We keep hearing the same thing from glazing contractors and the hire firms that serve them: panes get heavier, crews get smaller, and a crane is no use indoors. I want a battery-powered walk-behind vacuum lifter that one person can drive up to an opening and set the glass with. It should carry 600 kg close in and 300 kg at full reach. Full reach means at least 1.2 m beyond its foremost wheel, and the middle of a pane up to 3.2 m above the floor. It has to take a pane lying flat on 0.8 m trestles and stand it upright, turn it to any angle in its own plane, and swing it 90° to either side. For the last bit of fitting it should move the glass 40 mm left or right without driving.

Empty, it must go through a 1 m doorway (unbolting a few things for that is fine) and weigh under 1,500 kg for the trailer. It should do at least 4 km/h and climb an 8 % ramp with a pane on. It lives on building sites, in dust and rain, and charges overnight from a 230 V socket. A power cut or an emergency stop must never drop the glass, and I want EN 13155 met, including its rule for building sites.

We'd build about 200 a year. It will sell at around €28,000, so parts and labour should stay under €13,000. We have a general fabrication shop: machining, sheet and plate work, sawing, welding, powder coating and assembly. Around us are the usual foundries, forges, plastics moulders, platers, grinders, gear cutters and electronics assemblers, plus the hydraulics and industrial truck catalogues.

The designer's answer:

**Holding 600 kg of glass by its face**

The worst case for the grip is an upright pane, because then only friction carries it. I take 300 mm cups, which seal on about 286 mm, and an alarm level of -65 kPa. Each cup then pulls with 64,200 mm² × 0.065 MPa = 4.2 kN. With a friction of 0.5, six cups hold 12.5 kN against a weight of 5.9 kN, or 2.1 times. Four cups would give only 1.4, so it is six, in two rows of three. EN 13155 asks for twice the load, which takes a friction of 0.47. Wet or dusty glass may give less, so it has to be measured with these cups; if it falls short, more cups or another pad material must make it up.

They run on two circuits of three alternate cups, each with its own pump, 3-litre tank and check valve. One circuit alone holds the pane 1.06 times, or about 1.04 with the frame turned, because its three cups aren't centred on the load. The building-site rule of EN 13155 wants each circuit to hold twice the load by itself, and at 600 kg that takes twelve of these cups. Six more would add weight at the boom's far end, where it costs ballast, so this frame has six, with a limit that I state below.

The release valves are detented: without power they stay where they are. The vacuum supply branches off ahead of the drives' main fuse, so neither a stop nor a drive fault ends it. Release needs two buttons at once.

**Reaching out without tipping over**

A fork-truck mast lifts well but doesn't reach ahead, so I use a boom. A fixed boom that reaches 1.2 m beyond the tyres would hold 600 kg at 1.40 m in front of the axle, a moment of 840 kg m. A telescopic one needs the full load only over its first 180 mm of travel, at 1.09 m, which is 654 kg m. The difference would cost about 130 kg more ballast, and a low pane would always travel that far ahead of the wheels. So it telescopes by 650 mm, and a load limiter lowers the permitted load evenly from 600 to 300 kg over the remaining travel.

The boom pivots at the rear, 1,320 mm up and 1,535 mm behind the front axle, and moves from -30 to +60°. Eight ballast plates of about 53 kg hang around the tail. Their 420 kg act 1.44 m behind the front axle and give 605 kg m; the batteries and most of the chassis help too. I estimate at least 320 kg left on the rear wheel, still to be tested.

Both boom tubes are stock S355 sections. The inner one, 120 × 80 × 8, carries 600 kg at 1.31 m from the mouth pads: 7.7 kN m, or 90 MPa. The mouth pads press on the outer one, 160 × 120 × 6, with 14 kN, 0.67 m ahead of the lift lugs: 9.4 kN m, or 67 MPa. Acetal pads, faced to suit each pair of tubes, take up the stock's tolerance.

The lift ram works hardest with the boom fully down. There the pane asks for 14 kN m and the boom and head for about 5 more, on a lever of 385 mm. That is 49 kN. A 63 mm bore gives 50 kN at 160 bar and leaves no margin; 80 mm gives 80 kN and works near 100 bar. Counterbalance valves hold the lift, extension and tilt rams if a hose fails.

**Tilting, swinging and turning the pane**

Flat to upright, at every boom angle where it matters, takes 130° of tilt. A ram straight onto the head would lose more than half of its lever at the ends, and would need a crank of about 240 mm for the same moment. I put a rocker and a curved link between them, which brings the crank down to 192 mm. The pane needs 600 × 9.81 × 0.53 = 3.1 kN m and the head itself about 0.5; the ram gives 4.05 kN m at its shortest lever.

Swing and rotation are done by hand on a pin and a slewing bearing, each locked every 45° by a sprung 25 mm plunger. Two more hydraulic axes would cost rams or motors, valves and hoses for movements that a person can make on a balanced pane. Here the price decides.

For the last fit, the body slides along the front axle in two bushes, 50 mm each way, pushed by a 40 mm ram. Shifting the whole body keeps a slide out of the head, where every kilogram counts against the payload.

**Three wheels and a narrow body**

Two idle front wheels carry most of the load; one rear wheel drives, brakes and steers through ±90°. Two driven front wheels would grip better when laden, but need two motors and gearboxes on an axle that slides. A bought pallet-truck drive unit does it all in one piece, and the cost aim settles it. Laden, the machine weighs 1,950 kg. On 8 % with 2.5 % rolling resistance it needs 2.0 kN, or 250 N m at the 250 mm wheel; the unit gives 330 N m for short spells. At 560° a second it runs 4.4 km/h.

An axle wide enough for a swung pane wouldn't pass a door. Instead, an arm folds out on each side and puts a castor 987 mm from the centreline, 5 mm above the floor. It touches only if the machine leans.

**How it is made**

At 200 a year I don't want patterns or press tools. The chassis, mast, boom fittings and the head's joints are laser-cut S355 plate with turned bosses, welded, and the cup frame is sawn tube; bearing holes are reamed after welding, so the welds' pull doesn't matter. The forks of the boom and the head leave 4 mm beside their hubs, which shims take up to within 1 mm. Pivot pins are 42CrMo4, ground and hard chromed, in bronze-lined bushes. Covers are 2 mm sheet, flat, bent or rolled. The ballast is flame-cut S235. Rams, power pack, valves, cups, bearings, tyres, batteries and controls are bought; only the vacuum relay board is our own.

The vacuum lines run along the right side of the boom, then as coiled hoses that take up the extension, and through a rotary union in the slewing bearing to the frame. Oil hoses follow the left side. The drive's cables hang in a loop under the tail, long enough for full lock. The control box has a sealed, flanged lid, and most of its cables enter from below through membranes.

The chassis is welded and coated first. Then come axle, steering cartridge, ballast, lift ram, batteries, hydraulics and boxes; the boom goes on with its extension ram, followed by the tilt linkage with its ram, the head, frame and cups, and last the hood and the axle's cover. For service, each vacuum circuit lifts off its battery once its hoses, its leads and four screws are undone, and the steering bearings come out with their housing.

**Against the brief**

- 600 kg in, 300 kg out: lifting force met by the figures above. So is the boom tubes' static strength: with all 5 kN m of the boom's and head's own weight added, they see at most 148 and 103 MPa, and S355 yields at 355. The fatigue of their welds has to be worked out; the cups' friction, the other pieces' strength and the tipping margin to be tested.
- Reach: met, 1.36 m beyond the front tyres with the boom level.
- Height: met, 3.58 m at 60°.
- Flat at 0.8 m to upright: met. With the boom at -2°, the tilt goes from -73 to +17°, and its range is -80 to +50°.
- Any angle in plane: partly missed. The pane turns to any angle, but locks only every 45° and must be held by hand in between. A brake on the slewing bearing, closed by a spring and freed by the plunger's own handle, must hold it at any angle. Between two holes the plunger rests on its ring with the handle 17 of its 20 mm out, so the brake may open only over the last 3 mm; this release and the brake's torque have to be worked out.
- Swing of 90° either way: up to 450 kg close in and 225 kg at full reach, to be confirmed by weighing the load on the front tyre; missed above. The limiter allows three quarters of the load unless the head is locked straight. Held low, a wide pane clears the front tyre only with the body shifted to that side. The full load needs front wheels of a higher rating and stabilisers that bear on the floor, both to be worked out.
- Sideways: partly missed. The pane moves at least 50 mm each way, but the rear wheel stays put, so the pane also turns by up to 1.7°. Squaring it again means driving the rear wheel sideways; to do without that, the rear needs a shift of its own, which has to be worked out.
- Doorway: met. The body is 844 mm wide, or about 885 mm if both stowed castors point outward. The cup frame needs its bars unbolted and a quarter turn, and is then 560 mm across.
- Mass: 1,350 kg by estimate, without the changes named here and below; to be weighed with them.
- Speed: met, 4.4 km/h.
- Ramp: met for about half a minute, boom in and pane uphill. The rear wheel then needs a friction of at least 0.33, which a hard, smooth tyre may not find in the wet. The drive wheel therefore has a soft, grooved one; a wet ramp stays doubtful until it is tested there.
- Charging: met, 120 Ah at 15 A is 8 hours plus the taper.
- Glass held through a power cut or stop: to be tested.
- EN 13155 on building sites: missed above 310 kg; heavier panes need safety slings there. Six more cups, three to each circuit, must go on bars that unbolt for doorways; tilt, ballast and the machine's mass have to be worked out again with them, for the full 600 kg. The rest of the standard is to be tested.
- Rain and dust: to be tested.
- Cost: not costed; parts and labour at 200 a year, with the changes named here, have to be priced against the €13,000.

The weak spots: the front wheels have no brakes, and with more than 3 % nose down a laden machine may only back. On a wet ramp the rear brake alone may let it slide towards the operator, so both front wheels need spring-applied brakes that close with it, too weak to tip a laden machine forward in a stop. On a level floor they must open for the side shift, which rolls one front wheel forward and the other back. Their torque and their place in the hubs have to be worked out. With the head swung, one front tyre carries up to an estimated 1,070 of its 1,100 kg. Nothing senses whether a castor has been turned down for work; the operator has to check. If one hasn't, the machine can tip to that side, so a switch on each castor must report to the limiter, which otherwise treats that arm as folded; its place beside the turning castor and its lead across the arm's hinge have to be worked out. None of the changes named here and in the list is in the model that follows yet; all of them hold up its release.

design.py (build123d, millimetres) builds the pieces and their assembly, and ends with product, the parts list, where each made piece names the folder of its shop programs. Its other words: bodies: what moves as one, the first standing still; joins: how the copies of a body hold; joints: a tree, each at 0 in the pose drawn; stops: copies that meet at the end of a range; loops: pins that close a linkage; rolls: how it runs on the floor; springs: their two ends; cables: drawn only; order: each copy with the way it comes from, and how far; show: about six seconds of the product at work; along: threaded on before the wire is fixed; carries: the load of its use; yearly: how many are made in a year; spec: the ratings, loads, sizes and flows of such a product; drives: what moves each axis; tools: tool points with their payload. Part 1 of 6:

FILE: design.py
"""Walk-behind vacuum glazing robot, 600 kg: x forward, z up, the origin on the floor under the front axle."""

import math
from functools import cache
from math import acos, atan2, cos, degrees, dist, hypot, radians, sin, sqrt, tan

from build123d import *


# Stock
PLATE, SKIN, SHEET, HEAVY = 12, 6, 2, 20
BEND_R = 2.5  # inside radius of all bends in 2 mm sheet
SLIP = 0.2  # play of a piece that is welded into a cut hole or slot
RUN = 0.06  # a running fit's play, off the shaft
END_PLAY = 0.6  # along a pin in a welded fork
CLEAR = {3: 3.4, 5: 5.5, 6: 6.6, 8: 9, 10: 11, 12: 13.5, 20: 22}  # clearance holes
POWER, LEAD, THIN, WIRE = 10, 6, 4, 3  # diameters: 25 mm2 single cores, multicore leads, sensor leads and gauge tubes, pairs inside the control box

# Body
FLOOR_Z, BODY_X, BODY_Y = 120, -320, 300
DECK_Z = FLOOR_Z + SKIN
HEEL_X, LEAN = -1110, 15  # the bulkhead's back: its foot, and how far it leans toward the tail
BULKHEAD_TOP, SHOULDER_Z, SHOULDER_DROP = 1240, 762, 42
DUCTS = [(-170, 680), (170, 680)]  # y, z of the cable ways in the bulkhead
DUCT_D, MAST_DUCT = 90, (0, 700, 60)  # y, z, diameter of the way into the mast
WALL_TOP = 420
KEEL_Y, KEEL_HIGH, KEEL_LOW, KEEL_STEP, KEEL_END = 52, 400, 270, (-690, -640), -122
KEEL_DUCT = (-740, 360, 40)  # x, z, diameter
KEEL_PIN_WAY = 52  # plugged holes in the side panels, for the keels' reamer, the ram's pin and its driver
FRONT_DUCT = (-100, 330, 50)  # y, z, diameter
SILL_RIB_TOP, SNIPE = (200, 240), 10  # at the keel and at the side panel; corners cut away for the floor's welds

# Hood
HOOD_CENTRE, HOOD_R, HOOD_MIDDLE = (-1270, -990), 1763, 16  # inside of the rolled top; the middle of its arc lies 16 degrees forward
CREASE_Y, BEVEL_DROP, SKIRT_H, PANEL_GAP, HOOD_LIP_Z = 243, 45, 25, 5, 412
BEVEL_R = 2225  # rolled about a slanted axis in place of a cone
HOOD_SLOT = (-965, 120)  # its end and its width
HOOD_SCREW_ANGLES = (4, 16.5, 29)

# Front axle and side shift
AXLE_Z, AXLE_D, TYRE_D, TYRE_W, WHEEL_Y = 200, 60, 400, 100, 360
RIM_D, RIM_SEAT_D, RIM_DISC, WHEEL_PCD, WHEEL_BOLTS, TREAD_BLOCKS = 244, 203, 8, 150, 6, 30
RIM_BOLT, RIM_NUT_ROOM, TYRE_RIB = 8, 17, (168, 3)  # the bolts that join a rim's halves, and the hub's holes for their nuts; the sidewall's rib: its ring's radius and its own
TIE_DOWN = (90, 30, 170)  # the slot in the front plate: width, height, z
AXLE_CHEEK_Y, AXLE_FRONT_X, AXLE_BOX_TOP = 150, 46, 300
AXLE_BOSS_D, AXLE_BOSS_Y, AXLE_BUSH = 75, (125, 180), (60, 65, 40)
SHIFT, SHIFT_Z, SHIFT_SCREW_Y, SHIFT_SEAT = 50, 280, 30, 3.5
ROD_SHIM = (12, 18, 1)  # DIN 988, chosen to suit the welded cheeks
SHIFT_SINK = 2.24 * 12 + 2 * SHIFT_SEAT
COVER_Y, COVER_TOP, COVER_KNEE_X, COVER_CHIN_Z, COVER_FOOT_Z, COVER_SIDE_Z = 177, 438, -147, 320, 185, 248
COVER_X = AXLE_FRONT_X + SKIN + SHEET
COVER_TOP_SCREWS = [(-240, s * (AXLE_CHEEK_Y + PLATE / 2)) for s in (-1, 1)]  # x, y
COVER_FRONT_SCREWS = [(s * 140, 200) for s in (-1, 1)]  # y, z
HUB_D, HUB_Y, HUB_FLANGE_D, HUB_BORE = 90, (305, 418), 180, 58
TAPER = (40, 68, 19)  # taper roller bearing 32008
RACE_SEAT = TAPER[1] - 0.04  # P7
HUB_BEARING_Y, SEAL, AXLE_SHOULDER_Y = (315, 390), (50, 68, 8), 290  # backs of the inner rings
SHAFT_THREAD, SHAFT_NUT = (35, 1.5), (52, 11)
HUB_CAP_Y, HUB_CAP_RECESS, HUB_CAP_D = (398, 422), (38, 9), 76
HUB_CAP_SKIRT, HUB_CAP_LAND, HUB_CAP_TIGHT, PRY_GAP = (65, 10), 7, 0.06, 1.5  # the skirt's bore and depth, the length that presses

# Tail and ballast
TAIL_X, TAIL_TOP, TAIL_LOW, TAIL_KNEE_X, TAIL_TOE = -1805, 598, 398, -1530, (-1215, 160)
TAIL_Y, BALLAST_T, BALLAST_PLATES = 120, 40, 4
HANGERS = [(-1745, 502), (-1420, 502)]
HANGER_D, HANGER_HOLE, HANGER_Y = 30, 31, (TAIL_Y - 10, BODY_Y - 4)  # the bars that the plates slide onto
BALLAST_EYE = (-1440, 12, 26)  # x, thread and depth for a lifting eye, over a plate's centre of gravity
TAIL_DUCT = (-1640, -88, 40)  # x, y, diameter

# Mast and boxes
PIVOT = (-1535, 1320)
MAST_Y, MAST_R, MAST_BOSS_D = 57, 85, 70
MAST_BACK_X = PIVOT[0] - MAST_R
BOX_X, BOX_Y, BOX_Z, BOX_LIP = (-1600, -1295), 228, (830, 1120), 34
BOX_SCREWS = [(-1555, 860), (-1555, 1090), (-1350, 860), (-1405, 1090)]
UNIT_SCREWS = [(-1525, 1000), (-1395, 1000)]  # traction controller and hand valve
LID_SCREW_XS, LID_SCREW_ZS = (BOX_X[0] + 18, BOX_X[1] - 18), (BOX_Z[0] + 25, sum(BOX_Z) / 2, BOX_Z[1] - 25)
LID_SCREWS = {-1: [(x, z) for x in LID_SCREW_XS for z in LID_SCREW_ZS], 1: [(x, z) for x in LID_SCREW_XS for z in LID_SCREW_ZS[::2]]}  # by side: the sealed lid has six
LID_SEAL, LID_FLANGE, LID_PLAY = (8, 6), 15, 1  # the foam's width and free thickness; the flanges that shed rain and stiffen the control box's lid
MAST_WINDOW = (-1520, -1400, 850, 925)  # from the valve box into the mast
RECEIVER_AT, RECEIVER_SPAN = (-1480, 1085), 90
WINDOW_R, BOX_DUCT_R = 25, 20
BOX_DUCT = (-1450, 155, 200, 100)  # x, y, length, width of the hoses' way into the valve box
ENTRY, ENTRY_AT, ENTRY_OPENING = (230, 90, 8), (-1465, -170), (190, 72)  # the cable entry plate under the control box
ENTRY_SCREWS = [(ENTRY_AT[0] + s * 105, ENTRY_AT[1] + t * 30) for s in (-1, 1) for t in (-1, 1)]
LANE_DS = (POWER,) * 4 + (LEAD,) * 9 + (THIN, LEAD, THIN, THIN, LEAD, LEAD)  # what comes into it from under the hood, lane by lane
REAR_X, REAR_CABLES = -1540, {"motor": (14, -194), "brake": (8, -176), "tiller sensor": (THIN, -160), "tiller": (LEAD, -146)}  # diameter and y of those from the tail
CLINCH_HOLE, CLINCH_H, STANDOFF_HOLE, STANDOFF_H = 8.7, 4, 4.2, 14
LID_Y = {-1: BOX_Y + CLINCH_H + SHEET, 1: BOX_Y + SHEET}  # the lids' outer faces; the sealed one stops on its clinch nuts, with the foam squeezed by a third
BUTTON_HOLE, DIAL_HOLE = 22.3, 50.5  # IEC 60947-5-1 22 mm devices; 50 mm instruments
GAUGES, METER = [(-108, 1065), (-175, 1065)], (-175, 940)  # y, z on the operator's side
LAMPS, SOUNDER, STOP_BUTTON = [(y, 1003) for y in (-100, -142, -184)], (-108, 940), (-142, 875)
HORN_PLACE, HORN_DEPTH, ANTENNA_PLACE = (-92, STOP_BUTTON[1]), 28, (-195, STOP_BUTTON[1])  # y, z on the operator's side
ANTENNA_PUCK, ANTENNA_STUD = (46, 15), (12, 1.5, 12)  # diameter and height; thread, pitch, length
ISOLATOR, KEY_SWITCH = (-170, 915), (-1362, 975)
ISOLATOR_BODY, ISOLATOR_NECK, ISOLATOR_SPAN, ISOLATOR_STUD = (58, 42), 32, 46, (30, 22)  # square and depth; the M10 studs' pitch and length
ISOLATOR_BACK, STUD_BOOT = -SHEET - ISOLATOR_BODY[1], (9.7, 24, 30)  # a boot's bore is 3 % under its stud
CORD_GLAND, GLAND_HOLE = (-100, 858), 12.3  # y, z
BOARD, BOARD_AT, BOARD_INSET, BOARD_CORNER, BOARD_HOLE_D = (220, 100, 1.6), (-1448, 893), 5, 3, 3.2
BOARD_BAY, TERMINAL_STEP, TERMINAL_Y = 70, 13, 44  # four terminals between two screws
TERMINAL_XS = [bay * BOARD_BAY + (k - 1.5) * TERMINAL_STEP for bay in (-1, 0, 1) for k in range(4)]
TERMINAL_ROWS = (("supply", "pump A", "switch A", "position A", "pump B", "switch B", "position B", "overload", "alarm A", "alarm B", "vent coils", "grip coils"),
                 ("feed", "wake", "ready lamp", "alarm lamp", "sounder", "overload lamp", "limiter", "armed", "release 1", "release 2", "grip", "key"))
BOARD_TERMINALS = {name: (x, s * TERMINAL_Y) for s, row in zip((-1, 1), TERMINAL_ROWS) for name, x in zip(row, TERMINAL_XS)}
BOARD_HOLES = [((k - 1.5) * BOARD_BAY, t * (BOARD[1] / 2 - BOARD_INSET)) for k in range(4) for t in (-1, 1)]
LEVER_X, LEVER_Z, LEVER_YS, LEVER_THROW, LEVER_WINDOW = -1460, 1052, (100, 130, 160, 190), 15, 56

# Under the hood
BATTERY, BATTERY_AT, BATTERY_ROOM = (407, 174, 215), (-878, 179), 4
BATTERY_SCREW_SPAN, BATTERY_FRAME, BATTERY_BAR, BATTERY_STUD = 196, (430, 218), (40, 220), 240
POLE_X, POLE_Y, POLE_H, POLE_WINDOW = 160, 55, 18, 66  # the poles stand along the battery's inboard edge
SHELF_X, SHELF_Y, SHELF_T = (-1150, -700), (KEEL_Y - 2, BODY_Y - SKIN - 3), 6
LEDGE, SHELF_SCREW_XS = (40, 24), (-1120, -790)
LEDGE_Y = BODY_Y - SKIN - LEDGE[1] / 2
SHELF_SCREWS = [(x, y) for x in SHELF_SCREW_XS for y in (KEEL_Y + PLATE / 2, LEDGE_Y)]
PACK_X, PACK_SPAN = -500, 200
PACK_SCREWS = [(PACK_X + t * PACK_SPAN / 2, s * (KEEL_Y + PLATE / 2)) for t in (-1, 1) for s in (-1, 1)]
TANK_AT, TANK_SPAN, TANK_D, TANK_PORTS = (-950, 215), 360, 120, (-105, 0, 105)
PUMP_AT, PUMP_SPAN = (-880, 100), 180
CHARGER, CHARGER_AT, CHARGER_SPAN = (180, 96, 55), (-390, 179), 200
CONTACTOR_AT, CONTACTOR_SPAN = (-390, -190), 90
FUSE_AT, FUSE_SPAN = (-618, -190), 110
LIMITER, LIMITER_AT, LIMITER_SPAN, LIMITER_PLUG = (130, 80, 40), (-618, 190), 150, (20, 10)  # the plug lies this far behind the middle, and is this high
DUMP_AT, DUMP_THREAD = (-25, -5), (20, 1.5, 20)  # on the power pack's centre block; thread, pitch, length
CHARGE_SOCKET, INLET_L, EARTH_AT, EARTH_WASHER = (235, 300), 40, (270, 250), (6.4, 11, 2)  # y, z in the front wall
G14 = (13.16, 1.337)  # G1/4 pipe thread

# Steering and tiller
STEER_X, STEER_RANGE, DRIVE_D, DRIVE_W = -1720, 90, 250, 80
STEER_FLANGE_Z, STEER_FLANGE_R, STEER_PCD, STEER_TAB = 372, 96, 160, (120, 15)
STEER_STOP_Y, STEER_BEARING_Z, STEER_NUT_Z = 106, (412, 594), 604
KINGPIN_TAPER, KINGPIN_SEAL, KINGPIN_FILLET = (60, 95, 23), (75, 100, 10), 1.2  # taper roller bearing 32012 and its seal
STEER_HOUSING_D, STEER_HOUSING_Z, STEER_SPIGOT_D, STEER_BORE, CAGE_ROOM = 120, (396, 603), 88, 62, (86, 4)
HOUSING_PCD, HOUSING_PLAY, KEY_WAY = 104, 0.4, 25  # through both decks, a key reaches each drive screw at 45 degrees of lock
STEER_END_D, FORK_BLOCK, FORK_Z, FORK_HOLE = 30, 60, (620, 680), 10.2
FORK_GAP = 72  # between the ears of the tiller's fork and of the stabilisers' hinges
TILLER_HINGE, TILLER_X, TILLER_TOP, TILLER_TUBE, TILLER_RAKE, TILLER_RANGE = (-1720, 735), -1915, 1420, (50, 50, 3), 135, 60
TILLER_TAIL, HEAD_RAKE, HEAD_SOCKET = 30, 12, 40
GAS_FOOT, GAS_ARM, GAS_SPACER, GAS_BOSS_D = (-1738, 645), 215, 5, 24
TILLER_DUCT = (130, 12)  # along the foot, diameter
SENSOR, SENSOR_R, SENSOR_GAP = (12, 1, 40), 73, 2  # thread, pitch, length; it sees the tiller's foot from 10 to 50 degrees
POST_D, SLEEVE_D, SLEEVE_L = 16, 38, FORK_GAP - 1

# Stabilisers
STAB_HINGE, STAB_Z, STAB_TUBE, STAB_TAIL, STAB_L, STAB_RANGE = (-490, 352), 180, (60, 60, 4), 25, 535, 90
STAB_FOOT, STAB_EAR_R, STAB_POST_Y, LOCK_PIN_D, PIN_PLAY = (150, 110, 10), 70, 40, 16, 0.5
SPINDLE_D, SPINDLE_RISE, SPINDLE_TAIL, ARM_CAP_T = 36, 5, 8, 15  # the arm's end turns over on it; the rise sets the castor 5 mm over the floor
SOCKET_L, CASTOR_PIN_D, CASTOR_PIN_AT = 135, 12, 18
CASTOR_D, CASTOR_W, CASTOR_H, CASTOR_TRAIL = 100, 36, 140, 40
CASTOR_PLATE, CASTOR_TOP_T, CASTOR_PITCH = (100, 85, 15), 5, (80, 60)
BUFFER_X = -900
ARM_FLAG, STAB_SENSOR_X, STAB_SENSOR_GAP = (20, 56), 24, 2.5  # the flag on an arm's tail comes in front of the sensor as the arm reaches its stop post

# Boom: u runs along it from the pivot, w square to it
BOOM_ANGLE, LIFT_RANGE = 20, (-30, 60)
BOOM_W, OUTER, INNER, TUBE_R = 230, (120, 160, 6), (80, 120, 8), 12
OUTER_U, OUTER_MITRE, INNER_U, INNER_MITRE = (-100, 1350), 20, (330, 1665), 35
CHEEK_T, COLLAR_L = 15, 80
INNER_CAP = (80, 150, 10)  # closes the inner tube's slanted end and ties the nose plates
COLLAR_U = OUTER_U[1] - COLLAR_L / 2
PAD, PAD_STOCK, PAD_PITCH, PAD_SINK = (80, 50, 13.7), 15, 44, 2  # faced to suit each pair of tubes, for 0.3 of play a side
SIDE_PAD = (PAD[0], 90, PAD[2])  # as wide as the inner tube's flat, to take the torsion of a swung head
CARRIER, STRIP, STRIP_Y = (PAD[0], 96, SKIN), (PAD[0], 20, PAD[2] - SKIN), 37  # the tail pries on two strips that lie next to the outer tube's webs
STRIP_STOCK, STRIP_SCREW, STRIP_SINK = 10, (5, 12), 1.5
BOOM_SENSOR, BOOM_SENSOR_AT, BOOM_SENSOR_SPAN, WIRE_END_U = (60, 44, 50), (1130, 45), 80, 1650  # on the far wall: u, and w from the tube's axis; its wire hooks onto the nose
EXTEND_RANGE = (-180, 470)
LIFT_FOOT, LIFT_PIN = (-1025, 190), (490, -18)
EXTEND_FOOT, EXTEND_PIN = (140, 60), (1535, 60)
AIR_HOSE, OIL_HOSE, CLAMP_U = 8, 12, 95
CLAMP, HOSE_PITCH, HOSE_STAND = (30, 36), 20, 13.5  # DIN 3015-3, size 1D
LIFTING_EYE = (378, 392, 35)

# Nose and tilt linkage
TILT_FOOT, ROCKER_PIVOT, TILT_PIVOT = (1065, 395), (1800, 133), (2095, 75)
NOSE_TOP, NOSE_KNEE_U, NOSE_SLOT_U, NOSE_TIE_U = 435, 1555, 1590, (1610, 1900)
ROCKER_L, ROCKER_ANGLE, ROCKER_T, ROCKER_HUB_D = 300, 93, 8, 55
LINK_RISE, LINK_W, LINK_T, LINK_SPACER_D = 48, 68, 10, 30
HEAD_ANGLE, TILT_RANGE = 5, (-80, 50)
FORK_PLAY = 4  # of a hub or a ram's eye between welded plates: the tube's tolerance, the coat and the welds' pull
MAIN_SHIM, ROCKER_SHIM, LINK_SHIM = (40, 50, 1.5), (30, 42, 1.5), (25, 35, 1.5)  # DIN 988, chosen to leave each hub 0.5 to 1 of play
HUB_L, MAST_BOSS_L = INNER[0] - FORK_PLAY, OUTER[0] - FORK_PLAY

# Head: x runs from the tilt pin toward the glass
YOKE_PIN, YOKE_T, YOKE_HUB_D = (-25, 190), 25, 64
SWING_X, SWING_D, SWING_H, SWING_RANGE, THRUST = 130, 70, 140, 90, (42, 66, 1.5)
SECTOR_R, SECTOR_EAR, SWING_INDEX_R, INDEX_STEP = 135, 160, 105, 45
INDEX_D, INDEX_HOLE, INDEX_T, INDEX_GAP = 25, 25.5, 20, 3.5  # the plungers' pins, their holes, the plates, the air under a plunger's body
SWING_STACK = SWING_H + 2 * THRUST[2]
KNUCKLE_Z, KNUCKLE_T = (SWING_STACK + FORK_PLAY) / 2, 25
PLUNGER, PLUNGER_TRAVEL = (36, 2, 29), 20  # thread, pitch, length
PLUNGER_TIP = PLUNGER[2] + PLUNGER_TRAVEL - 1
SENSOR_TAB_W, SENSOR_TAB_Z = 30, 18  # the swing sensor looks up the sector's middle hole, at the plunger's tip
SLEW, SLEW_PCD, SLEW_PITCH, SLEW_SCREWS = (90, 210, 25), (112, 187), 147.5, 12
SLEW_X, SPIGOT_D, SPIGOT_T, SPIGOT_L, ROTATE_INDEX_R = 345, 134, 5, 8, 138
SLEW_SINK, SLEW_SEAT_D, SLEW_SEAT = 8.6, 210.05, 4  # the seat is milled this deep, and pilots the outer ring
FLANGE_X = SLEW_X + SLEW_SEAT - KNUCKLE_T
UNION_D, UNION_X, UNION_SCREW_X = 64, (302, 356), 282
CENTRE_PLATE = (340, 396, 10)
CENTRE_X = SLEW_X + SLEW[2] + SPIGOT_T
RAIL, RAIL_Z, RUNG, RUNG_YS = (80, 60, 4), 175, (50, 50, 3), (-425, -150, 150, 425)
FRAME_X = CENTRE_X + CENTRE_PLATE[2] + RAIL[0] / 2
BAR, BAR_Y, BAR_END, BAR_SLEEVE, BAR_SLEEVE_L, CAP_T = (70, 70, 3), 595, 512, (80, 80, 4), 75, 3
SLEEVE_HOLE, SLEEVE_WINDOW, BAR_VENT, CRUSH_TUBE = 10.5, 24, 12, (16, 2.5)
STUB_Z = RAIL_Z + RAIL[1] / 2
STUB_BOLT_Z = STUB_Z + BAR_SLEEVE_L / 2
CUP_D, CUP_Z, CUP_PLATE_D, CUP_H, CUP_TRAVEL, CUP_PORT_R = 300, 362, 200, 60, 10, 62
STEM_D, STEM_THREAD = 20, 16
BAR_X = FRAME_X - BAR_SLEEVE[0] / 2 + BAR_SLEEVE[2] + BAR[0] / 2  # the bolts draw the bars against the back of their sleeves
CUP_X = BAR_X + BAR[0] / 2 + CUP_TRAVEL
CUP_PEG_D, CUP_PEG_R, CUP_PEG_HOLE = 8, 45, 8.5  # two pegs keep each cup from twisting its hose
CUP_SPRING = (3.5, 30, 5, 53, 45)  # wire, outside, active coils, free, fitted
CUPS = [(y, z) for z in (CUP_Z, -CUP_Z) for y in (-BAR_Y, 0, BAR_Y)]
MANIFOLD_Y, MANIFOLD_SPAN = 95, 70
ALARM_PORT = 62  # along a manifold, for its alarm switch

# Pins and bushes
MAIN_PIN, RAM_PIN, LINK_PIN = 40, 30, 25
MAIN_BUSH, RAM_BUSH, LINK_BUSH, THIN_BUSH = (40, 44, 30), (30, 34, 30), (25, 28, 25), (25, 28, LINK_T)
LIFT_BUSH, LIFT_EYE_W = (40, 44, 40), 50
EYE_BORE = {bush[0]: bush[1] for bush in (LIFT_BUSH, RAM_BUSH, LINK_BUSH)}  # the rams' eyes come bushed
PIN_WASHER, PIN_SCREW = (54, 8), (10, 25)
PIN_HEAD_T, PIN_FLAT, KEEPER = 6, 0.5, (14, 40)  # a flat on the head, this far from the shank, lies against a welded keeper
SMALL_WASHER, SMALL_SCREW, SMALL_SINK = (32, 3), (8, 16), 12.5  # on the 25 mm pins: the screw's head sinks through the washer into the pin
PIN_HEAD, SMALL_PIN_HEAD, DROP_PIN_HEAD, EYE_SPACER_D = 10, 32, 24, 55  # the first is added to the diameter
CHEEK_GRIP, KEEL_GRIP, NOSE_GRIP = OUTER[0] + 2 * CHEEK_T, 2 * (KEEL_Y + PLATE), INNER[0] + 2 * PLATE
LINK_GAP = YOKE_T + FORK_PLAY
SWING_GRIP, FORK_GRIP, LINK_GRIP = 2 * (KNUCKLE_Z + KNUCKLE_T), FORK_GAP + 2 * PLATE, LINK_GAP + 2 * LINK_T
ROCKER_GRIP = LINK_GRIP + FORK_PLAY + 2 * ROCKER_T

# Rams: bore, rod, barrel, closed length, stroke, barrel's end, pin, widths of the two eyes
LIFT_RAM = (80, 40, 95, 870, 700, 825, MAIN_PIN, 2 * KEEL_Y - FORK_PLAY, LIFT_EYE_W)
EXTEND_RAM = (63, 35, 76, EXTEND_PIN[0] - EXTEND_FOOT[0] + EXTEND_RANGE[0], EXTEND_RANGE[1] - EXTEND_RANGE[0], 1060, RAM_PIN, MAST_BOSS_L, HUB_L)
TILT_RAM = (63, 28, 73, 560, 395, 517, RAM_PIN, HUB_L, YOKE_T)
SHIFT_RAM = (40, 25, 50, 190)  # bore, rod, barrel, barrel's length
OVERLOAD_PORT, OVERLOAD_BAR = 70, 110  # along the lift ram from its foot; the contact that backs up the limiter's chart

SIDES = (-1, 1)
X, Y, Z = Vector(1, 0, 0), Vector(0, 1, 0), Vector(0, 0, 1)
BASE = (Align.CENTER, Align.CENTER, Align.MIN)
HANG = (Align.CENTER, Align.CENTER, Align.MAX)


def polar(r, angle, about=(0, 0)):
    return about[0] + r * cos(radians(angle)), about[1] + r * sin(radians(angle))


def turned_about(point, angle, about=(0, 0)):
    return polar(point[1], angle + 90, polar(point[0], angle, about))


def heading(a, b):
    return degrees(atan2(b[1] - a[1], b[0] - a[0]))


def bolt_circle(d, count, start=0):
    return [polar(d / 2, start + 360 * k / count) for k in range(count)]


def lean_x(z, ahead=0):
    """x of the bulkhead's back at the height z, or of a parallel plane ahead of it."""
    return HEEL_X - (z - FLOOR_Z) * tan(radians(LEAN)) + ahead / cos(radians(LEAN))


def arc_z(centre, r, x):
    return centre[1] + sqrt(r * r - (x - centre[0]) ** 2)


def up_slope(z):
    return (z - FLOOR_Z) / cos(radians(LEAN))


def side(y, x=0, z=0, angle=0):
    """A plate drawn in side view, with its back at y and its thickness toward -y."""
    return Pos(x, y, z) * Rot(0, -angle, 0) * Rot(90, 0, 0)


def pair(inner, t, x=0, z=0, angle=0):
    return [side(-inner, x, z, angle), side(inner + t, x, z, angle)]


def across(x, y=0, z=0):
    """A plate drawn in front view, with its back at x and its thickness toward +x."""
    return Pos(x, y, z) * Plane.YZ.location


def facing(point, way):
    """A round part whose own z points that way."""
    return Plane(origin=point, z_dir=way).location


def spot(frame, x, y, z):
    return (frame * Pos(x, y, z)).position


def way(frame, x, y, z):
    return spot(frame, x, y, z) - frame.position


# Places that follow from the sizes
SKIRT_CENTRE = polar(-BEVEL_DROP, 90 - HOOD_MIDDLE, HOOD_CENTRE)
HOOD_BACK_X = lean_x(HOOD_CENTRE[1] + HOOD_R)
HOOD_SCREWS = [polar(HOOD_R - SKIRT_H + 10, 90 - a, SKIRT_CENTRE) for a in HOOD_SCREW_ANGLES]
BEVEL_ANGLE = heading((0, 0), (BODY_Y - CREASE_Y, BEVEL_DROP))
HOOD = Pos(HOOD_CENTRE[0], 0, HOOD_CENTRE[1])
BEVELS = [HOOD * Rot(0, HOOD_MIDDLE, 0) * Pos(0, s * CREASE_Y, HOOD_R) * Rot(-s * BEVEL_ANGLE, 0, 0) for s in SIDES]
BULKHEAD = Pos(HEEL_X, 0, FLOOR_Z) * Rot(0, -LEAN, 0) * across(0)
BOOM = Pos(PIVOT[0], 0, PIVOT[1]) * Rot(0, -BOOM_ANGLE, 0)
HEAD = BOOM * Pos(TILT_PIVOT[0], 0, TILT_PIVOT[1]) * Rot(0, BOOM_ANGLE - HEAD_ANGLE, 0)
LIFT_TOP = turned_about(LIFT_PIN, BOOM_ANGLE, PIVOT)
ROCKER_TOP = polar(ROCKER_L, ROCKER_ANGLE, ROCKER_PIVOT)
LINK_END = turned_about(YOKE_PIN, HEAD_ANGLE - BOOM_ANGLE, TILT_PIVOT)
LINK_L = dist(ROCKER_TOP, LINK_END)
TILLER_KNEE = (TILLER_X, TILLER_HINGE[1] + (TILLER_X - TILLER_HINGE[0]) * tan(radians(TILLER_RAKE)))
TILLER_MITRE = (TILLER_RAKE - 90) / 2
TILLER_POSTS = [turned_about((50, s * (TILLER_TUBE[0] + POST_D) / 2), a, TILLER_HINGE) for s, a in ((-1, TILLER_RAKE), (1, TILLER_RAKE + TILLER_RANGE))]
GAS_TOP, GAS_Y = polar(GAS_ARM, TILLER_RAKE, TILLER_HINGE), FORK_GRIP / 2
STEER_STOPS = [(STEER_X + STEER_TAB[1] + 9, s * STEER_STOP_Y) for s in SIDES]  # the heads of two M12 screws
HOUSING_SCREWS = [polar(HOUSING_PCD / 2, a, (STEER_X, 0)) for a in range(0, 360, 60)]
KEY_WAYS = [(STEER_X, s * STEER_PCD / 2) for s in SIDES]
SENSOR_AT = polar(SENSOR_R, TILLER_RAKE + TILLER_RANGE / 2, TILLER_HINGE)
STAB_POST = (STAB_TUBE[0] / 2 + POST_D / 2, STAB_POST_Y)
STAB_LOCK = tuple(s * (STAB_TUBE[0] + LOCK_PIN_D + PIN_PLAY) / 2 for s in SIDES)  # the drop pin stands beside the folded arm, and behind the open one
STAB_EAR_Y = BODY_Y + STAB_FOOT[2] - STAB_HINGE[1]
STAB_SENSOR_AT, STAB_SENSOR_Y = (STAB_HINGE[0] + STAB_SENSOR_X, STAB_Z), STAB_HINGE[1] - STAB_TAIL - PLATE - STAB_SENSOR_GAP


def lane_place(k, s=-1, pitch=14, rows=4, columns=5):
    """The k-th way into the box on the side s: it passes the bulkhead's duct at y, z and the box's bottom at x, y."""
    a, b = ((i - (count - 1) / 2) * pitch for i, count in zip(divmod(k, rows), (columns, rows)))
    return BOX_DUCT[0] + 3 * b, s * DUCTS[1][0] + a, DUCTS[1][1] + b


def strut(foot, top, out=0):
    """A ram's frame: x from its foot toward its rod's pin, moved out along it."""
    return Pos(foot[0], 0, foot[1]) * Rot(0, -heading(foot, top), 0) * Pos(out, 0, 0)


# Sketch features
def contour(*corners, mode=Mode.ADD):
    """A polygon in the open sketch; a third number rounds that corner."""
    face = Face(Wire.make_polygon([c[:2] for c in corners]))
    for c in corners:
        if len(c) > 2:
            face = face.fillet_2d(c[2], [min(face.vertices(), key=lambda v: hypot(v.X - c[0], v.Y - c[1]))])
    add(face, mode=mode)


def band(*circles):
    """The outline that runs anticlockwise round circles (x, y, r): r = 0 is a corner, a negative r a hollow."""
    runs = []
    for a, b in zip(circles, circles[1:] + circles[:1]):
        normal = heading(a, b) - degrees(acos((a[2] - b[2]) / dist(a[:2], b[:2])))
        runs.append((Vector(polar(a[2], normal, a)), Vector(polar(b[2], normal, b))))
    edges = []
    for (start, end), (following, _) in zip(runs, runs[1:] + runs[:1]):
        edges.append(Edge.make_line(start, end))
        if (following - end).length > 1e-6:
            edges.append(Edge.make_tangent_arc(end, (end - start).normalized(), following))
    add(Face(Wire(edges)))


def holes(d, *places):
    with Locations(*[p[:2] for p in places]):
        Circle(d / 2, mode=Mode.SUBTRACT)


def window(x0, x1, y0, y1, r=0, mode=Mode.SUBTRACT):
    contour(*[(x, y, r) if r else (x, y) for x, y in ((x0, y0), (x1, y0), (x1, y1), (x0, y1))], mode=mode)


def hollow_section(w, h, wall, r=None):
    r = r or 2 * wall
    RectangleRounded(w, h, r)
    RectangleRounded(w - 2 * wall, h - 2 * wall, r - wall, mode=Mode.SUBTRACT)


def folded(*outside):
    """The section of a bent sheet, from its outer face, which turns to the right at each corner."""
    normals = [heading(a, b) - 90 for a, b in zip(outside, outside[1:])]
    inside = [polar(SHEET, normals[0], outside[0])]
    for corner, a, b in zip(outside[1:], normals, normals[1:]):
        half = (a - b) % 360 / 2
        inside.append((*polar(SHEET / cos(radians(half)), a - half, corner), BEND_R))
    inside.append(polar(SHEET, normals[-1], outside[-1]))
    contour(outside[0], *[(*c, BEND_R + SHEET) for c in outside[1:-1]], outside[-1], *inside[::-1])


def profile(*corners):
    """Half a turned section in the open sketch, as (diameter, z); a third number chamfers that corner."""
    points = []
    flat = [Vector(c[0] / 2, c[1]) for c in corners]
    for k, c in enumerate(corners):
        near = (flat[k - 1], flat[(k + 1) % len(flat)])
        points += [flat[k] + (n - flat[k]).normalized() * c[2] for n in near] if len(c) > 2 else [flat[k]]
    add(Face(Wire.make_polygon(points)))


# Solid features
def rod(d, start, end, mode=Mode.ADD):
    axis = Vector(end) - Vector(start)
    add(Solid.make_cylinder(d / 2, axis.length, Plane(origin=start, z_dir=axis)), mode=mode)


def bore(d, start, end):
    rod(d, start, end, Mode.SUBTRACT)


def blind_hole(d, mouth, into, depth):
    """A tapped hole that ends in the point of its drill."""
    floor = Vector(mouth) + Vector(into) * depth
    bore(d, mouth, floor)
    add(Solid.make_cone(0.42 * d, 0, 0.25 * d, Plane(origin=floor, z_dir=into)), mode=Mode.SUBTRACT)


def block(x0, x1, y0, y1, z0, z1, r=0, mode=Mode.ADD):
    solid = Solid.make_box(x1 - x0, y1 - y0, z1 - z0, Plane((x0, y0, z0)))
    add(solid.fillet(r, solid.edges()) if r else solid, mode=mode)


def countersink(d, head, mouth, into):
    add(Solid.make_cone(head / 2, d / 2, (head - d) / 2, Plane(origin=mouth, z_dir=into)), mode=Mode.SUBTRACT)


def bushing(d, inside, length):
    """A plain turned sleeve, chamfered at both ends."""
    with BuildPart() as sleeve:
        with BuildSketch(Plane.XZ):
            profile((inside, 0, 0.5), (d, 0, 1), (d, length, 1), (inside, length, 0.5))
        revolve(axis=Axis.Z)
    return sleeve.part


# Chassis
def under_skirt(r, x0, x1):
    """Three points of the arc of radius r that runs along the hood's skirt."""
    middle = (x0 + x1) / 2
    return [(x, arc_z(SKIRT_CENTRE, r, x)) for x in (x0, middle, x1)]


@cache
def make_side_panel():
    r = HOOD_R - PANEL_GAP
    arc = under_skirt(r, lean_x(SKIRT_CENTRE[1] + r), BODY_X)
    with BuildPart() as panel:
        with BuildSketch():
            with BuildLine():
                ThreePointArc(*arc)
                Polyline(arc[2], (BODY_X, FLOOR_Z), (HEEL_X, FLOOR_Z), arc[0])
            make_face()
            holes(5, *HOOD_SCREWS)
            holes(8, (BUFFER_X, STAB_Z))
            holes(KEEL_PIN_WAY, LIFT_FOOT)
            holes(CLEAR[SENSOR[0]], STAB_SENSOR_AT)
        extrude(amount=SKIN)
    return panel.part


def feet(at, span, across_y=False):
    return [(at[0], at[1] + s * span / 2) if across_y else (at[0] + s * span / 2, at[1]) for s in SIDES]


BATTERY_SCREWS = [p for s in SIDES for p in feet((BATTERY_AT[0], s * BATTERY_AT[1]), BATTERY_SCREW_SPAN, True)]
RECEIVER_SCREWS = feet(RECEIVER_AT, RECEIVER_SPAN)
FLOOR_SCREWS = feet(CHARGER_AT, CHARGER_SPAN, True) + feet(CONTACTOR_AT, CONTACTOR_SPAN, True) + feet(FUSE_AT, FUSE_SPAN, True) + feet(LIMITER_AT, LIMITER_SPAN, True)
VACUUM_SCREWS = feet(TANK_AT, TANK_SPAN) + feet(PUMP_AT, PUMP_SPAN)
ISOLATOR_SCREWS = feet(ISOLATOR, ISOLATOR_SPAN, True)


def make_floor():
    with BuildPart() as floor:
        with BuildSketch():
            window(HEEL_X + PLATE * cos(radians(LEAN)), BODY_X, SKIN - BODY_Y, BODY_Y - SKIN, mode=Mode.ADD)
            holes(8, *BATTERY_SCREWS)
            holes(6, *FLOOR_SCREWS)
            holes(20, (LIFT_FOOT[0], 0))  # drain
        extrude(amount=SKIN)
    return floor.part


def make_bulkhead():
    wide, neck, top, shoulder = BODY_Y - SKIN, MAST_Y - 1, up_slope(BULKHEAD_TOP), up_slope(SHOULDER_Z)
    half = [(wide, 0), (wide, up_slope(SHOULDER_Z - SHOULDER_DROP)), (CREASE_Y, shoulder), (neck, shoulder, 4), (neck, top)]
    with BuildPart() as bulkhead:
        with BuildSketch():
            contour(*half, *[(-c[0], *c[1:]) for c in half[::-1]])
            holes(DUCT_D, *[(y, up_slope(z)) for y, z in DUCTS])
            holes(MAST_DUCT[2], (MAST_DUCT[0], up_slope(MAST_DUCT[1])))
        extrude(amount=PLATE)
    return bulkhead.part


@cache
def make_keel():
    with BuildPart() as keel:
        with BuildSketch():
            contour((lean_x(DECK_Z, PLATE), DECK_Z), (KEEL_END, DECK_Z), (KEEL_END, KEEL_LOW), (KEEL_STEP[1], KEEL_LOW, 30), (KEEL_STEP[0], KEEL_HIGH, 10), (lean_x(KEEL_HIGH, PLATE), KEEL_HIGH))
            holes(MAIN_PIN, LIFT_FOOT)
            holes(KEEL_DUCT[2], KEEL_DUCT)
        extrude(amount=PLATE)
        for x in SHELF_SCREW_XS:
            blind_hole(6, (x, KEEL_HIGH, PLATE / 2), -Y, 18)
        for x, _ in PACK_SCREWS[::2]:
            blind_hole(6, (x, KEEL_LOW, PLATE / 2), -Y, 18)
    return keel.part


def make_front_wall():
    with BuildPart() as wall:
        with BuildSketch():
            window(SKIN - BODY_Y, BODY_Y - SKIN, DECK_Z, WALL_TOP, mode=Mode.ADD)
            for s in SIDES:
                window(s * (KEEL_Y - SLIP / 2), s * (KEEL_Y + PLATE + SLIP / 2), DECK_Z, KEEL_LOW + SLIP)
            holes(FRONT_DUCT[2], FRONT_DUCT)
            holes(BUTTON_HOLE, CHARGE_SOCKET)
            holes(6, EARTH_AT)
        extrude(amount=PLATE)
    return wall.part


@cache
def make_sill_rib():
    """Stands behind a stabiliser's hinge, and leads its moment from the side panel into the keel."""
    inner, outer = KEEL_Y + PLATE, BODY_Y - SKIN
    with BuildPart() as rib:
        with BuildSketch():
            contour((inner + SNIPE, DECK_Z), (outer - SNIPE, DECK_Z), (outer, DECK_Z + SNIPE), (outer, SILL_RIB_TOP[1]), (inner, SILL_RIB_TOP[0]), (inner, DECK_Z + SNIPE))
        extrude(amount=PLATE)
    return rib.part


def make_cross_plate():
    with BuildPart() as plate:
        with BuildSketch():
            window(-AXLE_CHEEK_Y, AXLE_CHEEK_Y, FLOOR_Z, AXLE_BOX_TOP - 15, mode=Mode.ADD)
        extrude(amount=PLATE)
    return plate.part


@cache
def make_axle_cheek():
    top = COVER_TOP - SHEET
    with BuildPart() as cheek:
        with BuildSketch():
            contour((BODY_X, FLOOR_Z), (AXLE_FRONT_X, FLOOR_Z), (AXLE_FRONT_X, COVER_CHIN_Z - 10), (COVER_KNEE_X - 20, top), (BODY_X + 20, top), (BODY_X, HOOD_LIP_Z - 8))
            holes(AXLE_BOSS_D + SLIP, (0, AXLE_Z))
            holes(CLEAR[12], (0, SHIFT_Z))
        extrude(amount=PLATE)
        blind_hole(6, (COVER_TOP_SCREWS[0][0], top, PLATE / 2), -Y, 18)
    return cheek.part


def make_front_plate():
    wide, high, z = TIE_DOWN
    with BuildPart() as plate:
        with BuildSketch():
            window(-AXLE_CHEEK_Y - PLATE - 8, AXLE_CHEEK_Y + PLATE + 8, FLOOR_Z, AXLE_BOX_TOP, 4, Mode.ADD)
            holes(6, *COVER_FRONT_SCREWS)
            window(-wide / 2, wide / 2, z - high / 2, z + high / 2, 8)
        extrude(amount=SKIN)
    return plate.part


@cache
def make_axle_boss():
    return bushing(AXLE_BOSS_D, AXLE_BUSH[1], AXLE_BOSS_Y[1] - AXLE_BOSS_Y[0])


@cache
def make_mast_side():
    low, toe = TAIL_LOW + PLATE, KEEL_LOW
    with BuildPart() as plate:
        with BuildSketch():
            band((MAST_BACK_X, low, 0), (TAIL_KNEE_X, low, 0), (lean_x(toe), toe, 0), (lean_x(BULKHEAD_TOP), BULKHEAD_TOP, 0), (*PIVOT, MAST_R))
            holes(MAST_BOSS_D + SLIP, PIVOT)
            holes(8, *BOX_SCREWS, *UNIT_SCREWS)
            holes(6, *RECEIVER_SCREWS)
            window(*MAST_WINDOW, WINDOW_R)
        extrude(amount=PLATE)
    return plate.part


def make_mast_back():
    with BuildPart() as plate:
        with BuildSketch():
            window(PLATE - MAST_Y, MAST_Y - PLATE, TAIL_TOP - PLATE, BULKHEAD_TOP, mode=Mode.ADD)
        extrude(amount=SKIN)
    return plate.part


def make_mast_boss():
    return bushing(MAST_BOSS_D, MAIN_BUSH[1], MAST_BOSS_L)


def tail_outline(gap):
    contour((TAIL_X, TAIL_TOP, 4), (TAIL_X, TAIL_LOW, 4), (TAIL_KNEE_X, TAIL_LOW, 60), (*TAIL_TOE, 30), (lean_x(TAIL_TOE[1], -gap), TAIL_TOE[1]), (lean_x(TAIL_TOP, -gap), TAIL_TOP))


@cache
def make_tail_cheek():
    with BuildPart() as cheek:
        with BuildSketch():
            tail_outline(0)
            holes(HANGER_D + SLIP, *HANGERS)
        extrude(amount=HEAVY)
    return cheek.part


@cache
def make_ballast_plate():
    x, d, depth = BALLAST_EYE
    with BuildPart() as plate:
        with BuildSketch():
            tail_outline(4)
            holes(HANGER_HOLE, *HANGERS)
        extrude(amount=BALLAST_T)
        blind_hole(d, (x, TAIL_TOP, BALLAST_T / 2), -Y, depth)
    return plate.part


@cache
def make_ballast_hanger():
    length = HANGER_Y[1] - HANGER_Y[0]
    with BuildPart() as hanger:
        with BuildSketch(Plane.XZ):
            profile((0, 0), (HANGER_D, 0), (HANGER_D, length, 2), (0, length))
        revolve(axis=Axis.Z)
        blind_hole(PIN_SCREW[0], (0, 0, length), -Z, PIN_SCREW[1] + 2)
    return hanger.part


def make_top_deck():
    with BuildPart() as deck:
        with BuildSketch():
            window(TAIL_X, lean_x(TAIL_TOP), -TAIL_Y, TAIL_Y, mode=Mode.ADD)
            window(MAST_BACK_X - SLIP, HEEL_X, -MAST_Y - SLIP / 2, MAST_Y + SLIP / 2)
            holes(STEER_SPIGOT_D + HOUSING_PLAY, (STEER_X, 0))
            holes(CLEAR[8], *HOUSING_SCREWS)
            holes(KEY_WAY, *KEY_WAYS)
            holes(TAIL_DUCT[2], TAIL_DUCT)
        extrude(amount=PLATE)
    return deck.part


def make_lower_deck():
    with BuildPart() as deck:
        with BuildSketch():
            window(TAIL_X, TAIL_KNEE_X - 25, -TAIL_Y, TAIL_Y, mode=Mode.ADD)
            holes(STEER_HOUSING_D + HOUSING_PLAY, (STEER_X, 0))
            holes(KEY_WAY, *KEY_WAYS)
            holes(TAIL_DUCT[2], TAIL_DUCT)
            holes(12, *STEER_STOPS)
        extrude(amount=PLATE)
    return deck.part


def make_tail_plate():
    with BuildPart() as plate:
        with BuildSketch():
            window(-TAIL_Y, TAIL_Y, TAIL_LOW + PLATE, TAIL_TOP - PLATE, mode=Mode.ADD)
        extrude(amount=SKIN)
    return plate.part


def make_steering_housing():
    """A cartridge that takes its bearings on the bench; it goes up through the lower deck until its shoulder bears under the top deck."""
    seal, low, shoulder, high, length = (z - STEER_HOUSING_Z[0] for z in (
        STEER_HOUSING_Z[0] + KINGPIN_SEAL[2], STEER_BEARING_Z[0] + KINGPIN_TAPER[2], TAIL_TOP - PLATE, STEER_BEARING_Z[1] - TAPER[2], STEER_HOUSING_Z[1]))
    seat = KINGPIN_TAPER[1] - 0.04  # P7
    with BuildPart() as housing:
        with BuildSketch(Plane.XZ):
            profile((KINGPIN_SEAL[1], 0, 1), (STEER_HOUSING_D, 0, 1), (STEER_HOUSING_D, shoulder, 1), (STEER_SPIGOT_D, shoulder), (STEER_SPIGOT_D, length, 1), (RACE_SEAT, length, 1), (RACE_SEAT, high),
                    (STEER_BORE, high), (STEER_BORE, low + CAGE_ROOM[1]), (CAGE_ROOM[0], low + CAGE_ROOM[1]), (CAGE_ROOM[0], low), (seat, low), (seat, seal, 1), (KINGPIN_SEAL[1], seal))
        revolve(axis=Axis.Z)
        for x, y in HOUSING_SCREWS:
            blind_hole(8, (x - STEER_X, y, shoulder), -Z, 20)
    return housing.part


@cache
def make_shelf():
    """Carries one vacuum circuit over one battery, and lifts out with it; the poles are reached through its windows. Drawn for the left side."""
    y, half = BATTERY_AT[1] - POLE_Y, POLE_WINDOW / 2
    with BuildPart() as shelf:
        with BuildSketch():
            window(*SHELF_X, *SHELF_Y, 10, Mode.ADD)
            for x, _ in feet(BATTERY_AT, 2 * POLE_X):
                window(x - half, x + half, y - half, y + half, 10)
            holes(CLEAR[6], *SHELF_SCREWS)
            holes(6, *VACUUM_SCREWS)
        extrude(amount=SHELF_T)
    return shelf.part


@cache
def make_shelf_ledge():
    with BuildPart() as ledge:
        Box(*LEDGE, PLATE, align=BASE)
        Hole(3)
    return ledge.part


@cache
def make_battery_frame():
    with BuildPart() as frame:
        with BuildSketch():
            RectangleRounded(*BATTERY_FRAME, 6)
            RectangleRounded(BATTERY[0] + BATTERY_ROOM, BATTERY[1] + BATTERY_ROOM, 10, mode=Mode.SUBTRACT)
            holes(8, *feet((0, 0), BATTERY_SCREW_SPAN, True))
        extrude(amount=SKIN)
    return frame.part


@cache
def make_battery_bar():
    with BuildPart() as bar:
        with BuildSketch():
            RectangleRounded(*BATTERY_BAR, 6)
            holes(CLEAR[8], *feet((0, 0), BATTERY_SCREW_SPAN, True))
        extrude(amount=SKIN)
    return bar.part

# Hood and axle cover
def make_hood_top():
    ends = [degrees(acos((x - HOOD_CENTRE[0]) / HOOD_R)) for x in (BODY_X, HOOD_BACK_X)]
    with BuildPart() as top:
        with BuildSketch(Plane.XZ):
            with BuildLine():
                inner, outer = (CenterArc((0, 0), r, ends[0], ends[1] - ends[0]) for r in (HOOD_R, HOOD_R + SHEET))
                Line(inner @ 0, outer @ 0)
                Line(inner @ 1, outer @ 1)
            make_face()
        extrude(amount=CREASE_Y, both=True)
        with BuildSketch(Plane.XY.offset(HOOD_R - 100)):
            window(-HOOD_SLOT[1], HOOD_SLOT[0] - HOOD_CENTRE[0], -HOOD_SLOT[1] / 2, HOOD_SLOT[1] / 2, 45, Mode.ADD)
        extrude(amount=200, mode=Mode.SUBTRACT)
    return top.part


@cache
def make_left_hood_bevel():
    with BuildPart() as bounds:
        with BuildSketch(Plane.XZ.offset(-CREASE_Y)):
            contour((HEEL_X, FLOOR_Z), (BODY_X, FLOOR_Z), (BODY_X, BULKHEAD_TOP), (lean_x(BULKHEAD_TOP), BULKHEAD_TOP))
        extrude(amount=CREASE_Y - BODY_Y)
    arc = Edge.make_circle(BEVEL_R, Plane(origin=(0, -300, -BEVEL_R), x_dir=X, z_dir=-Y), 70, 110)
    strip = (Face.extrude(arc, (0, 600, 0)) & (BEVELS[1].inverse() * bounds.part)).faces()[0]
    with BuildPart() as bevel:
        thicken(strip, amount=SHEET, normal_override=Z)
    return bevel.part


def make_right_hood_bevel():
    with BuildPart() as bevel:
        add(make_left_hood_bevel())
        mirror(about=Plane.XZ, mode=Mode.REPLACE)
    return bevel.part


@cache
def make_hood_skirt():
    upper, lower = (under_skirt(r, lean_x(SKIRT_CENTRE[1] + r), BODY_X) for r in (HOOD_R, HOOD_R - SKIRT_H))
    with BuildPart() as skirt:
        with BuildSketch():
            with BuildLine():
                ThreePointArc(*upper)
                ThreePointArc(*lower)
                Line(upper[0], lower[0])
                Line(upper[2], lower[2])
            make_face()
            holes(CLEAR[5], *HOOD_SCREWS)
        extrude(amount=SHEET)
    return skirt.part


def make_hood_front():
    crease, eave = arc_z(HOOD_CENTRE, HOOD_R, BODY_X), arc_z(SKIRT_CENTRE, HOOD_R, BODY_X) - SLIP
    with BuildPart() as front:
        with BuildSketch():
            contour((-BODY_Y, HOOD_LIP_Z), (BODY_Y, HOOD_LIP_Z), (BODY_Y, eave), (CREASE_Y, crease), (-CREASE_Y, crease), (-BODY_Y, eave))
        extrude(amount=SHEET)
    return front.part


COVER_LINE = [(BODY_X + SHEET + 1, COVER_TOP), (COVER_KNEE_X, COVER_TOP), (COVER_X, COVER_CHIN_Z), (COVER_X, COVER_FOOT_Z)]


def make_axle_cover():
    with BuildPart() as cover:
        with BuildSketch(Plane.XZ):
            folded(*COVER_LINE)
        extrude(amount=COVER_Y, both=True)
        for x, y in COVER_TOP_SCREWS:
            bore(CLEAR[6], (x, y, COVER_TOP), (x, y, COVER_TOP - SHEET))
        for y, z in COVER_FRONT_SCREWS:
            bore(CLEAR[6], (COVER_X, y, z), (COVER_X - SHEET, y, z))
    return cover.part


@cache
def make_cover_side():
    back, knee, chin, _ = COVER_LINE
    with BuildPart() as plate:
        with BuildSketch():
            contour(back, (*knee, BEND_R + SHEET), (*chin, BEND_R + SHEET), (COVER_X, COVER_SIDE_Z, 3), (back[0], COVER_SIDE_Z, 3))
        extrude(amount=SHEET)
    return plate.part


# The boxes beside the mast
def box_line(s):
    (x0, x1), inner, outer = BOX_X, s * MAST_Y, s * BOX_Y
    return [(x0 + BOX_LIP, outer), (x0, outer), (x0, inner), (x1, inner), (x1, outer), (x1 - BOX_LIP, outer)][::-s]


def box_shell(s):
    """A lipped channel, open toward the side s, with the holes that both boxes have."""
    inner, outer = s * MAST_Y, s * BOX_Y
    with BuildPart() as shell:
        with BuildSketch(Plane.XY.offset(BOX_Z[0] + SHEET)):
            folded(*box_line(s))
        extrude(amount=BOX_Z[1] - BOX_Z[0] - 2 * SHEET)
        for x, z in BOX_SCREWS + UNIT_SCREWS:
            bore(CLEAR[8], (x, inner, z), (x, inner + s * SHEET, z))
        for x, z in LID_SCREWS[s]:
            bore(CLINCH_HOLE, (x, outer, z), (x, outer - s * SHEET, z))
    return shell.part


def make_control_box():
    with BuildPart() as box:
        add(box_shell(-1))
        for d, x, places in ((DIAL_HOLE, BOX_X[0], [*GAUGES, METER]), (BUTTON_HOLE, BOX_X[0], [*LAMPS, SOUNDER, STOP_BUTTON, HORN_PLACE]),
                             (GLAND_HOLE, BOX_X[0], [ANTENNA_PLACE]),
                             (GLAND_HOLE, BOX_X[1] - SHEET, [CORD_GLAND]), (ISOLATOR_NECK + 0.5, BOX_X[1] - SHEET, [ISOLATOR]), (CLEAR[5], BOX_X[1] - SHEET, ISOLATOR_SCREWS)):
            for y, z in places:
                bore(d, (x, y, z), (x + SHEET, y, z))
        for x, z in BOARD_HOLES:
            bore(STANDOFF_HOLE, (BOARD_AT[0] + x, -MAST_Y, BOARD_AT[1] + z), (BOARD_AT[0] + x, -MAST_Y - SHEET, BOARD_AT[1] + z))
        for x, z in RECEIVER_SCREWS:
            bore(CLEAR[6], (x, -MAST_Y, z), (x, -MAST_Y - SHEET, z))
    return box.part


def make_valve_box():
    with BuildPart() as box:
        add(box_shell(1))
        with BuildSketch(Plane.XZ.offset(-MAST_Y)):
            window(*MAST_WINDOW, WINDOW_R, Mode.ADD)
        extrude(amount=-SHEET, mode=Mode.SUBTRACT)
    return box.part


def box_end():
    window(*BOX_X, MAST_Y, BOX_Y, BEND_R + SHEET, Mode.ADD)


def make_control_box_top():
    with BuildPart() as top:
        with BuildSketch():
            box_end()
        extrude(amount=SHEET)
    return top.part


def make_valve_box_top():
    with BuildPart() as top:
        with BuildSketch():
            box_end()
            window(LEVER_X - LEVER_WINDOW / 2, LEVER_X + LEVER_WINDOW / 2, LEVER_YS[0] - 14, BOX_Y + 20, 8)
        extrude(amount=SHEET)
    return top.part


def make_control_box_bottom():
    (x, y), (length, width) = ENTRY_AT, ENTRY_OPENING
    with BuildPart() as bottom:
        with BuildSketch():
            window(*BOX_X, -BOX_Y, -MAST_Y, BEND_R + SHEET, Mode.ADD)
            window(x - length / 2, x + length / 2, y - width / 2, y + width / 2, 10)
            holes(CLINCH_HOLE, *ENTRY_SCREWS)
        extrude(amount=SHEET)
    return bottom.part


def make_box_bottom():
    x, y, length, width = BOX_DUCT
    with BuildPart() as bottom:
        with BuildSketch():
            box_end()
            window(x - length / 2, x + length / 2, y - width / 2, y + width / 2, BOX_DUCT_R)
        extrude(amount=SHEET)
    return bottom.part


MOUTH_X = (BOX_X[0] + BOX_LIP, BOX_X[1] - BOX_LIP)
RIM_ZS = (BOX_Z[0] + SHEET, BOX_Z[1] - SHEET - LID_SEAL[0])


@cache
def make_box_rim():
    """Joins the control box's lips above and below, so that the lid's seal has a face all round."""
    with BuildPart() as rim:
        with BuildSketch():
            window(*MOUTH_X, 0, LID_SEAL[0], mode=Mode.ADD)
        extrude(amount=SHEET)
    return rim.part


LID_ZS = (BOX_Z[0] - LID_PLAY - SHEET, BOX_Z[1] + LID_PLAY + SHEET)
LID_LINE = [(LID_FLANGE - LID_Y[-1], LID_ZS[0]), (-LID_Y[-1], LID_ZS[0]), (-LID_Y[-1], LID_ZS[1]), (LID_FLANGE - LID_Y[-1], LID_ZS[1])]


def make_control_box_lid():
    with BuildPart() as lid:
        with BuildSketch(Plane.YZ.offset(BOX_X[0])):
            folded(*LID_LINE)
        extrude(amount=BOX_X[1] - BOX_X[0])
        for d, places in ((CLEAR[6], LID_SCREWS[-1]), (BUTTON_HOLE, [KEY_SWITCH])):
            for x, z in places:
                bore(d, (x, -LID_Y[-1], z), (x, SHEET - LID_Y[-1], z))
    return lid.part


def make_valve_box_lid():
    with BuildPart() as lid:
        with BuildSketch():
            window(*BOX_X, *BOX_Z, 4, Mode.ADD)
            holes(CLEAR[6], *LID_SCREWS[1])
        extrude(amount=SHEET)
    return lid.part


def make_relay_board():
    with BuildPart() as board:
        with BuildSketch():
            RectangleRounded(*BOARD[:2], BOARD_CORNER)
            holes(BOARD_HOLE_D, *BOARD_HOLES)
        extrude(amount=BOARD[2])
    return board.part


# Front axle
def make_axle():
    thread, end = HUB_BEARING_Y[1] - 1, HUB_BEARING_Y[1] + SHAFT_NUT[1] + 3
    half = [(AXLE_D - RUN, AXLE_SHOULDER_Y, 2), (SEAL[0], AXLE_SHOULDER_Y), (SEAL[0], HUB_BEARING_Y[0], 1), (TAPER[0], HUB_BEARING_Y[0]), (TAPER[0], thread - 3, 0.5), (SHAFT_THREAD[0] - 2.5, thread - 3),
            (SHAFT_THREAD[0] - 2.5, thread + 1), (SHAFT_THREAD[0], thread + 1), (SHAFT_THREAD[0], end, 1.2), (0, end)]
    with BuildPart() as axle:
        with BuildSketch(Plane.XZ):
            profile(*[(c[0], -c[1], *c[2:]) for c in half[::-1]], *half)
        revolve(axis=Axis.Z)
        for s in SIDES:  # for the screws of the shift ram
            bore(CLEAR[12], (0, -AXLE_D, s * SHIFT_SCREW_Y), (0, AXLE_D, s * SHIFT_SCREW_Y))
            countersink(CLEAR[12], SHIFT_SINK, (0, -AXLE_D / 2, s * SHIFT_SCREW_Y), Y)
    return axle.part


HUB_FACE = -RIM_DISC / 2  # hubs, rims and tyres are measured outward from the tyre's middle
RIM_BOLTS = bolt_circle(WHEEL_PCD, WHEEL_BOLTS, 180 / WHEEL_BOLTS)


@cache
def make_hub():
    inner, outer = (y - WHEEL_Y for y in HUB_Y)
    low, high = HUB_BEARING_Y[0] + TAPER[2] - WHEEL_Y, HUB_BEARING_Y[1] - TAPER[2] - WHEEL_Y
    with BuildPart() as hub:
        with BuildSketch(Plane.XZ):
            profile((RACE_SEAT, inner, 1), (HUB_D, inner, 2), (HUB_D, HUB_FACE - PLATE), (HUB_FLANGE_D, HUB_FACE - PLATE, 1), (HUB_FLANGE_D, HUB_FACE, 1), (HUB_D, HUB_FACE), (HUB_D, outer, 3),
                    (RACE_SEAT, outer, 1), (RACE_SEAT, high), (HUB_BORE, high), (HUB_BORE, low), (RACE_SEAT, low))
        revolve(axis=Axis.Z)
        with PolarLocations(WHEEL_PCD / 2, WHEEL_BOLTS):
            Hole(CLEAR[12] / 2)
        with Locations(*RIM_BOLTS):
            Hole(RIM_NUT_ROOM / 2)
    return hub.part


@cache
def make_hub_cap():
    """Only its thin skirt presses in the hub; two screwdrivers lift it by the gap under its rim."""
    length, seat, (recess, deep), (inside, hollow) = HUB_CAP_Y[1] - HUB_CAP_Y[0], HUB_Y[1] - HUB_CAP_Y[0], HUB_CAP_RECESS, HUB_CAP_SKIRT
    land, relief, collar = RACE_SEAT + HUB_CAP_TIGHT, TAPER[1] - 0.5, TAPER[1] + 4
    with BuildPart() as cap:
        with BuildSketch(Plane.XZ):
            profile((0, hollow), (inside, hollow), (inside, 0), (land, 0, 0.5), (land, HUB_CAP_LAND), (relief, HUB_CAP_LAND), (relief, seat), (collar, seat), (collar, seat + PRY_GAP), (HUB_CAP_D, seat + PRY_GAP),
                    (HUB_CAP_D, length, 1), (recess, length, 1), (recess, length - deep), (0, length - deep))
        revolve(axis=Axis.Z)
    return cap.part
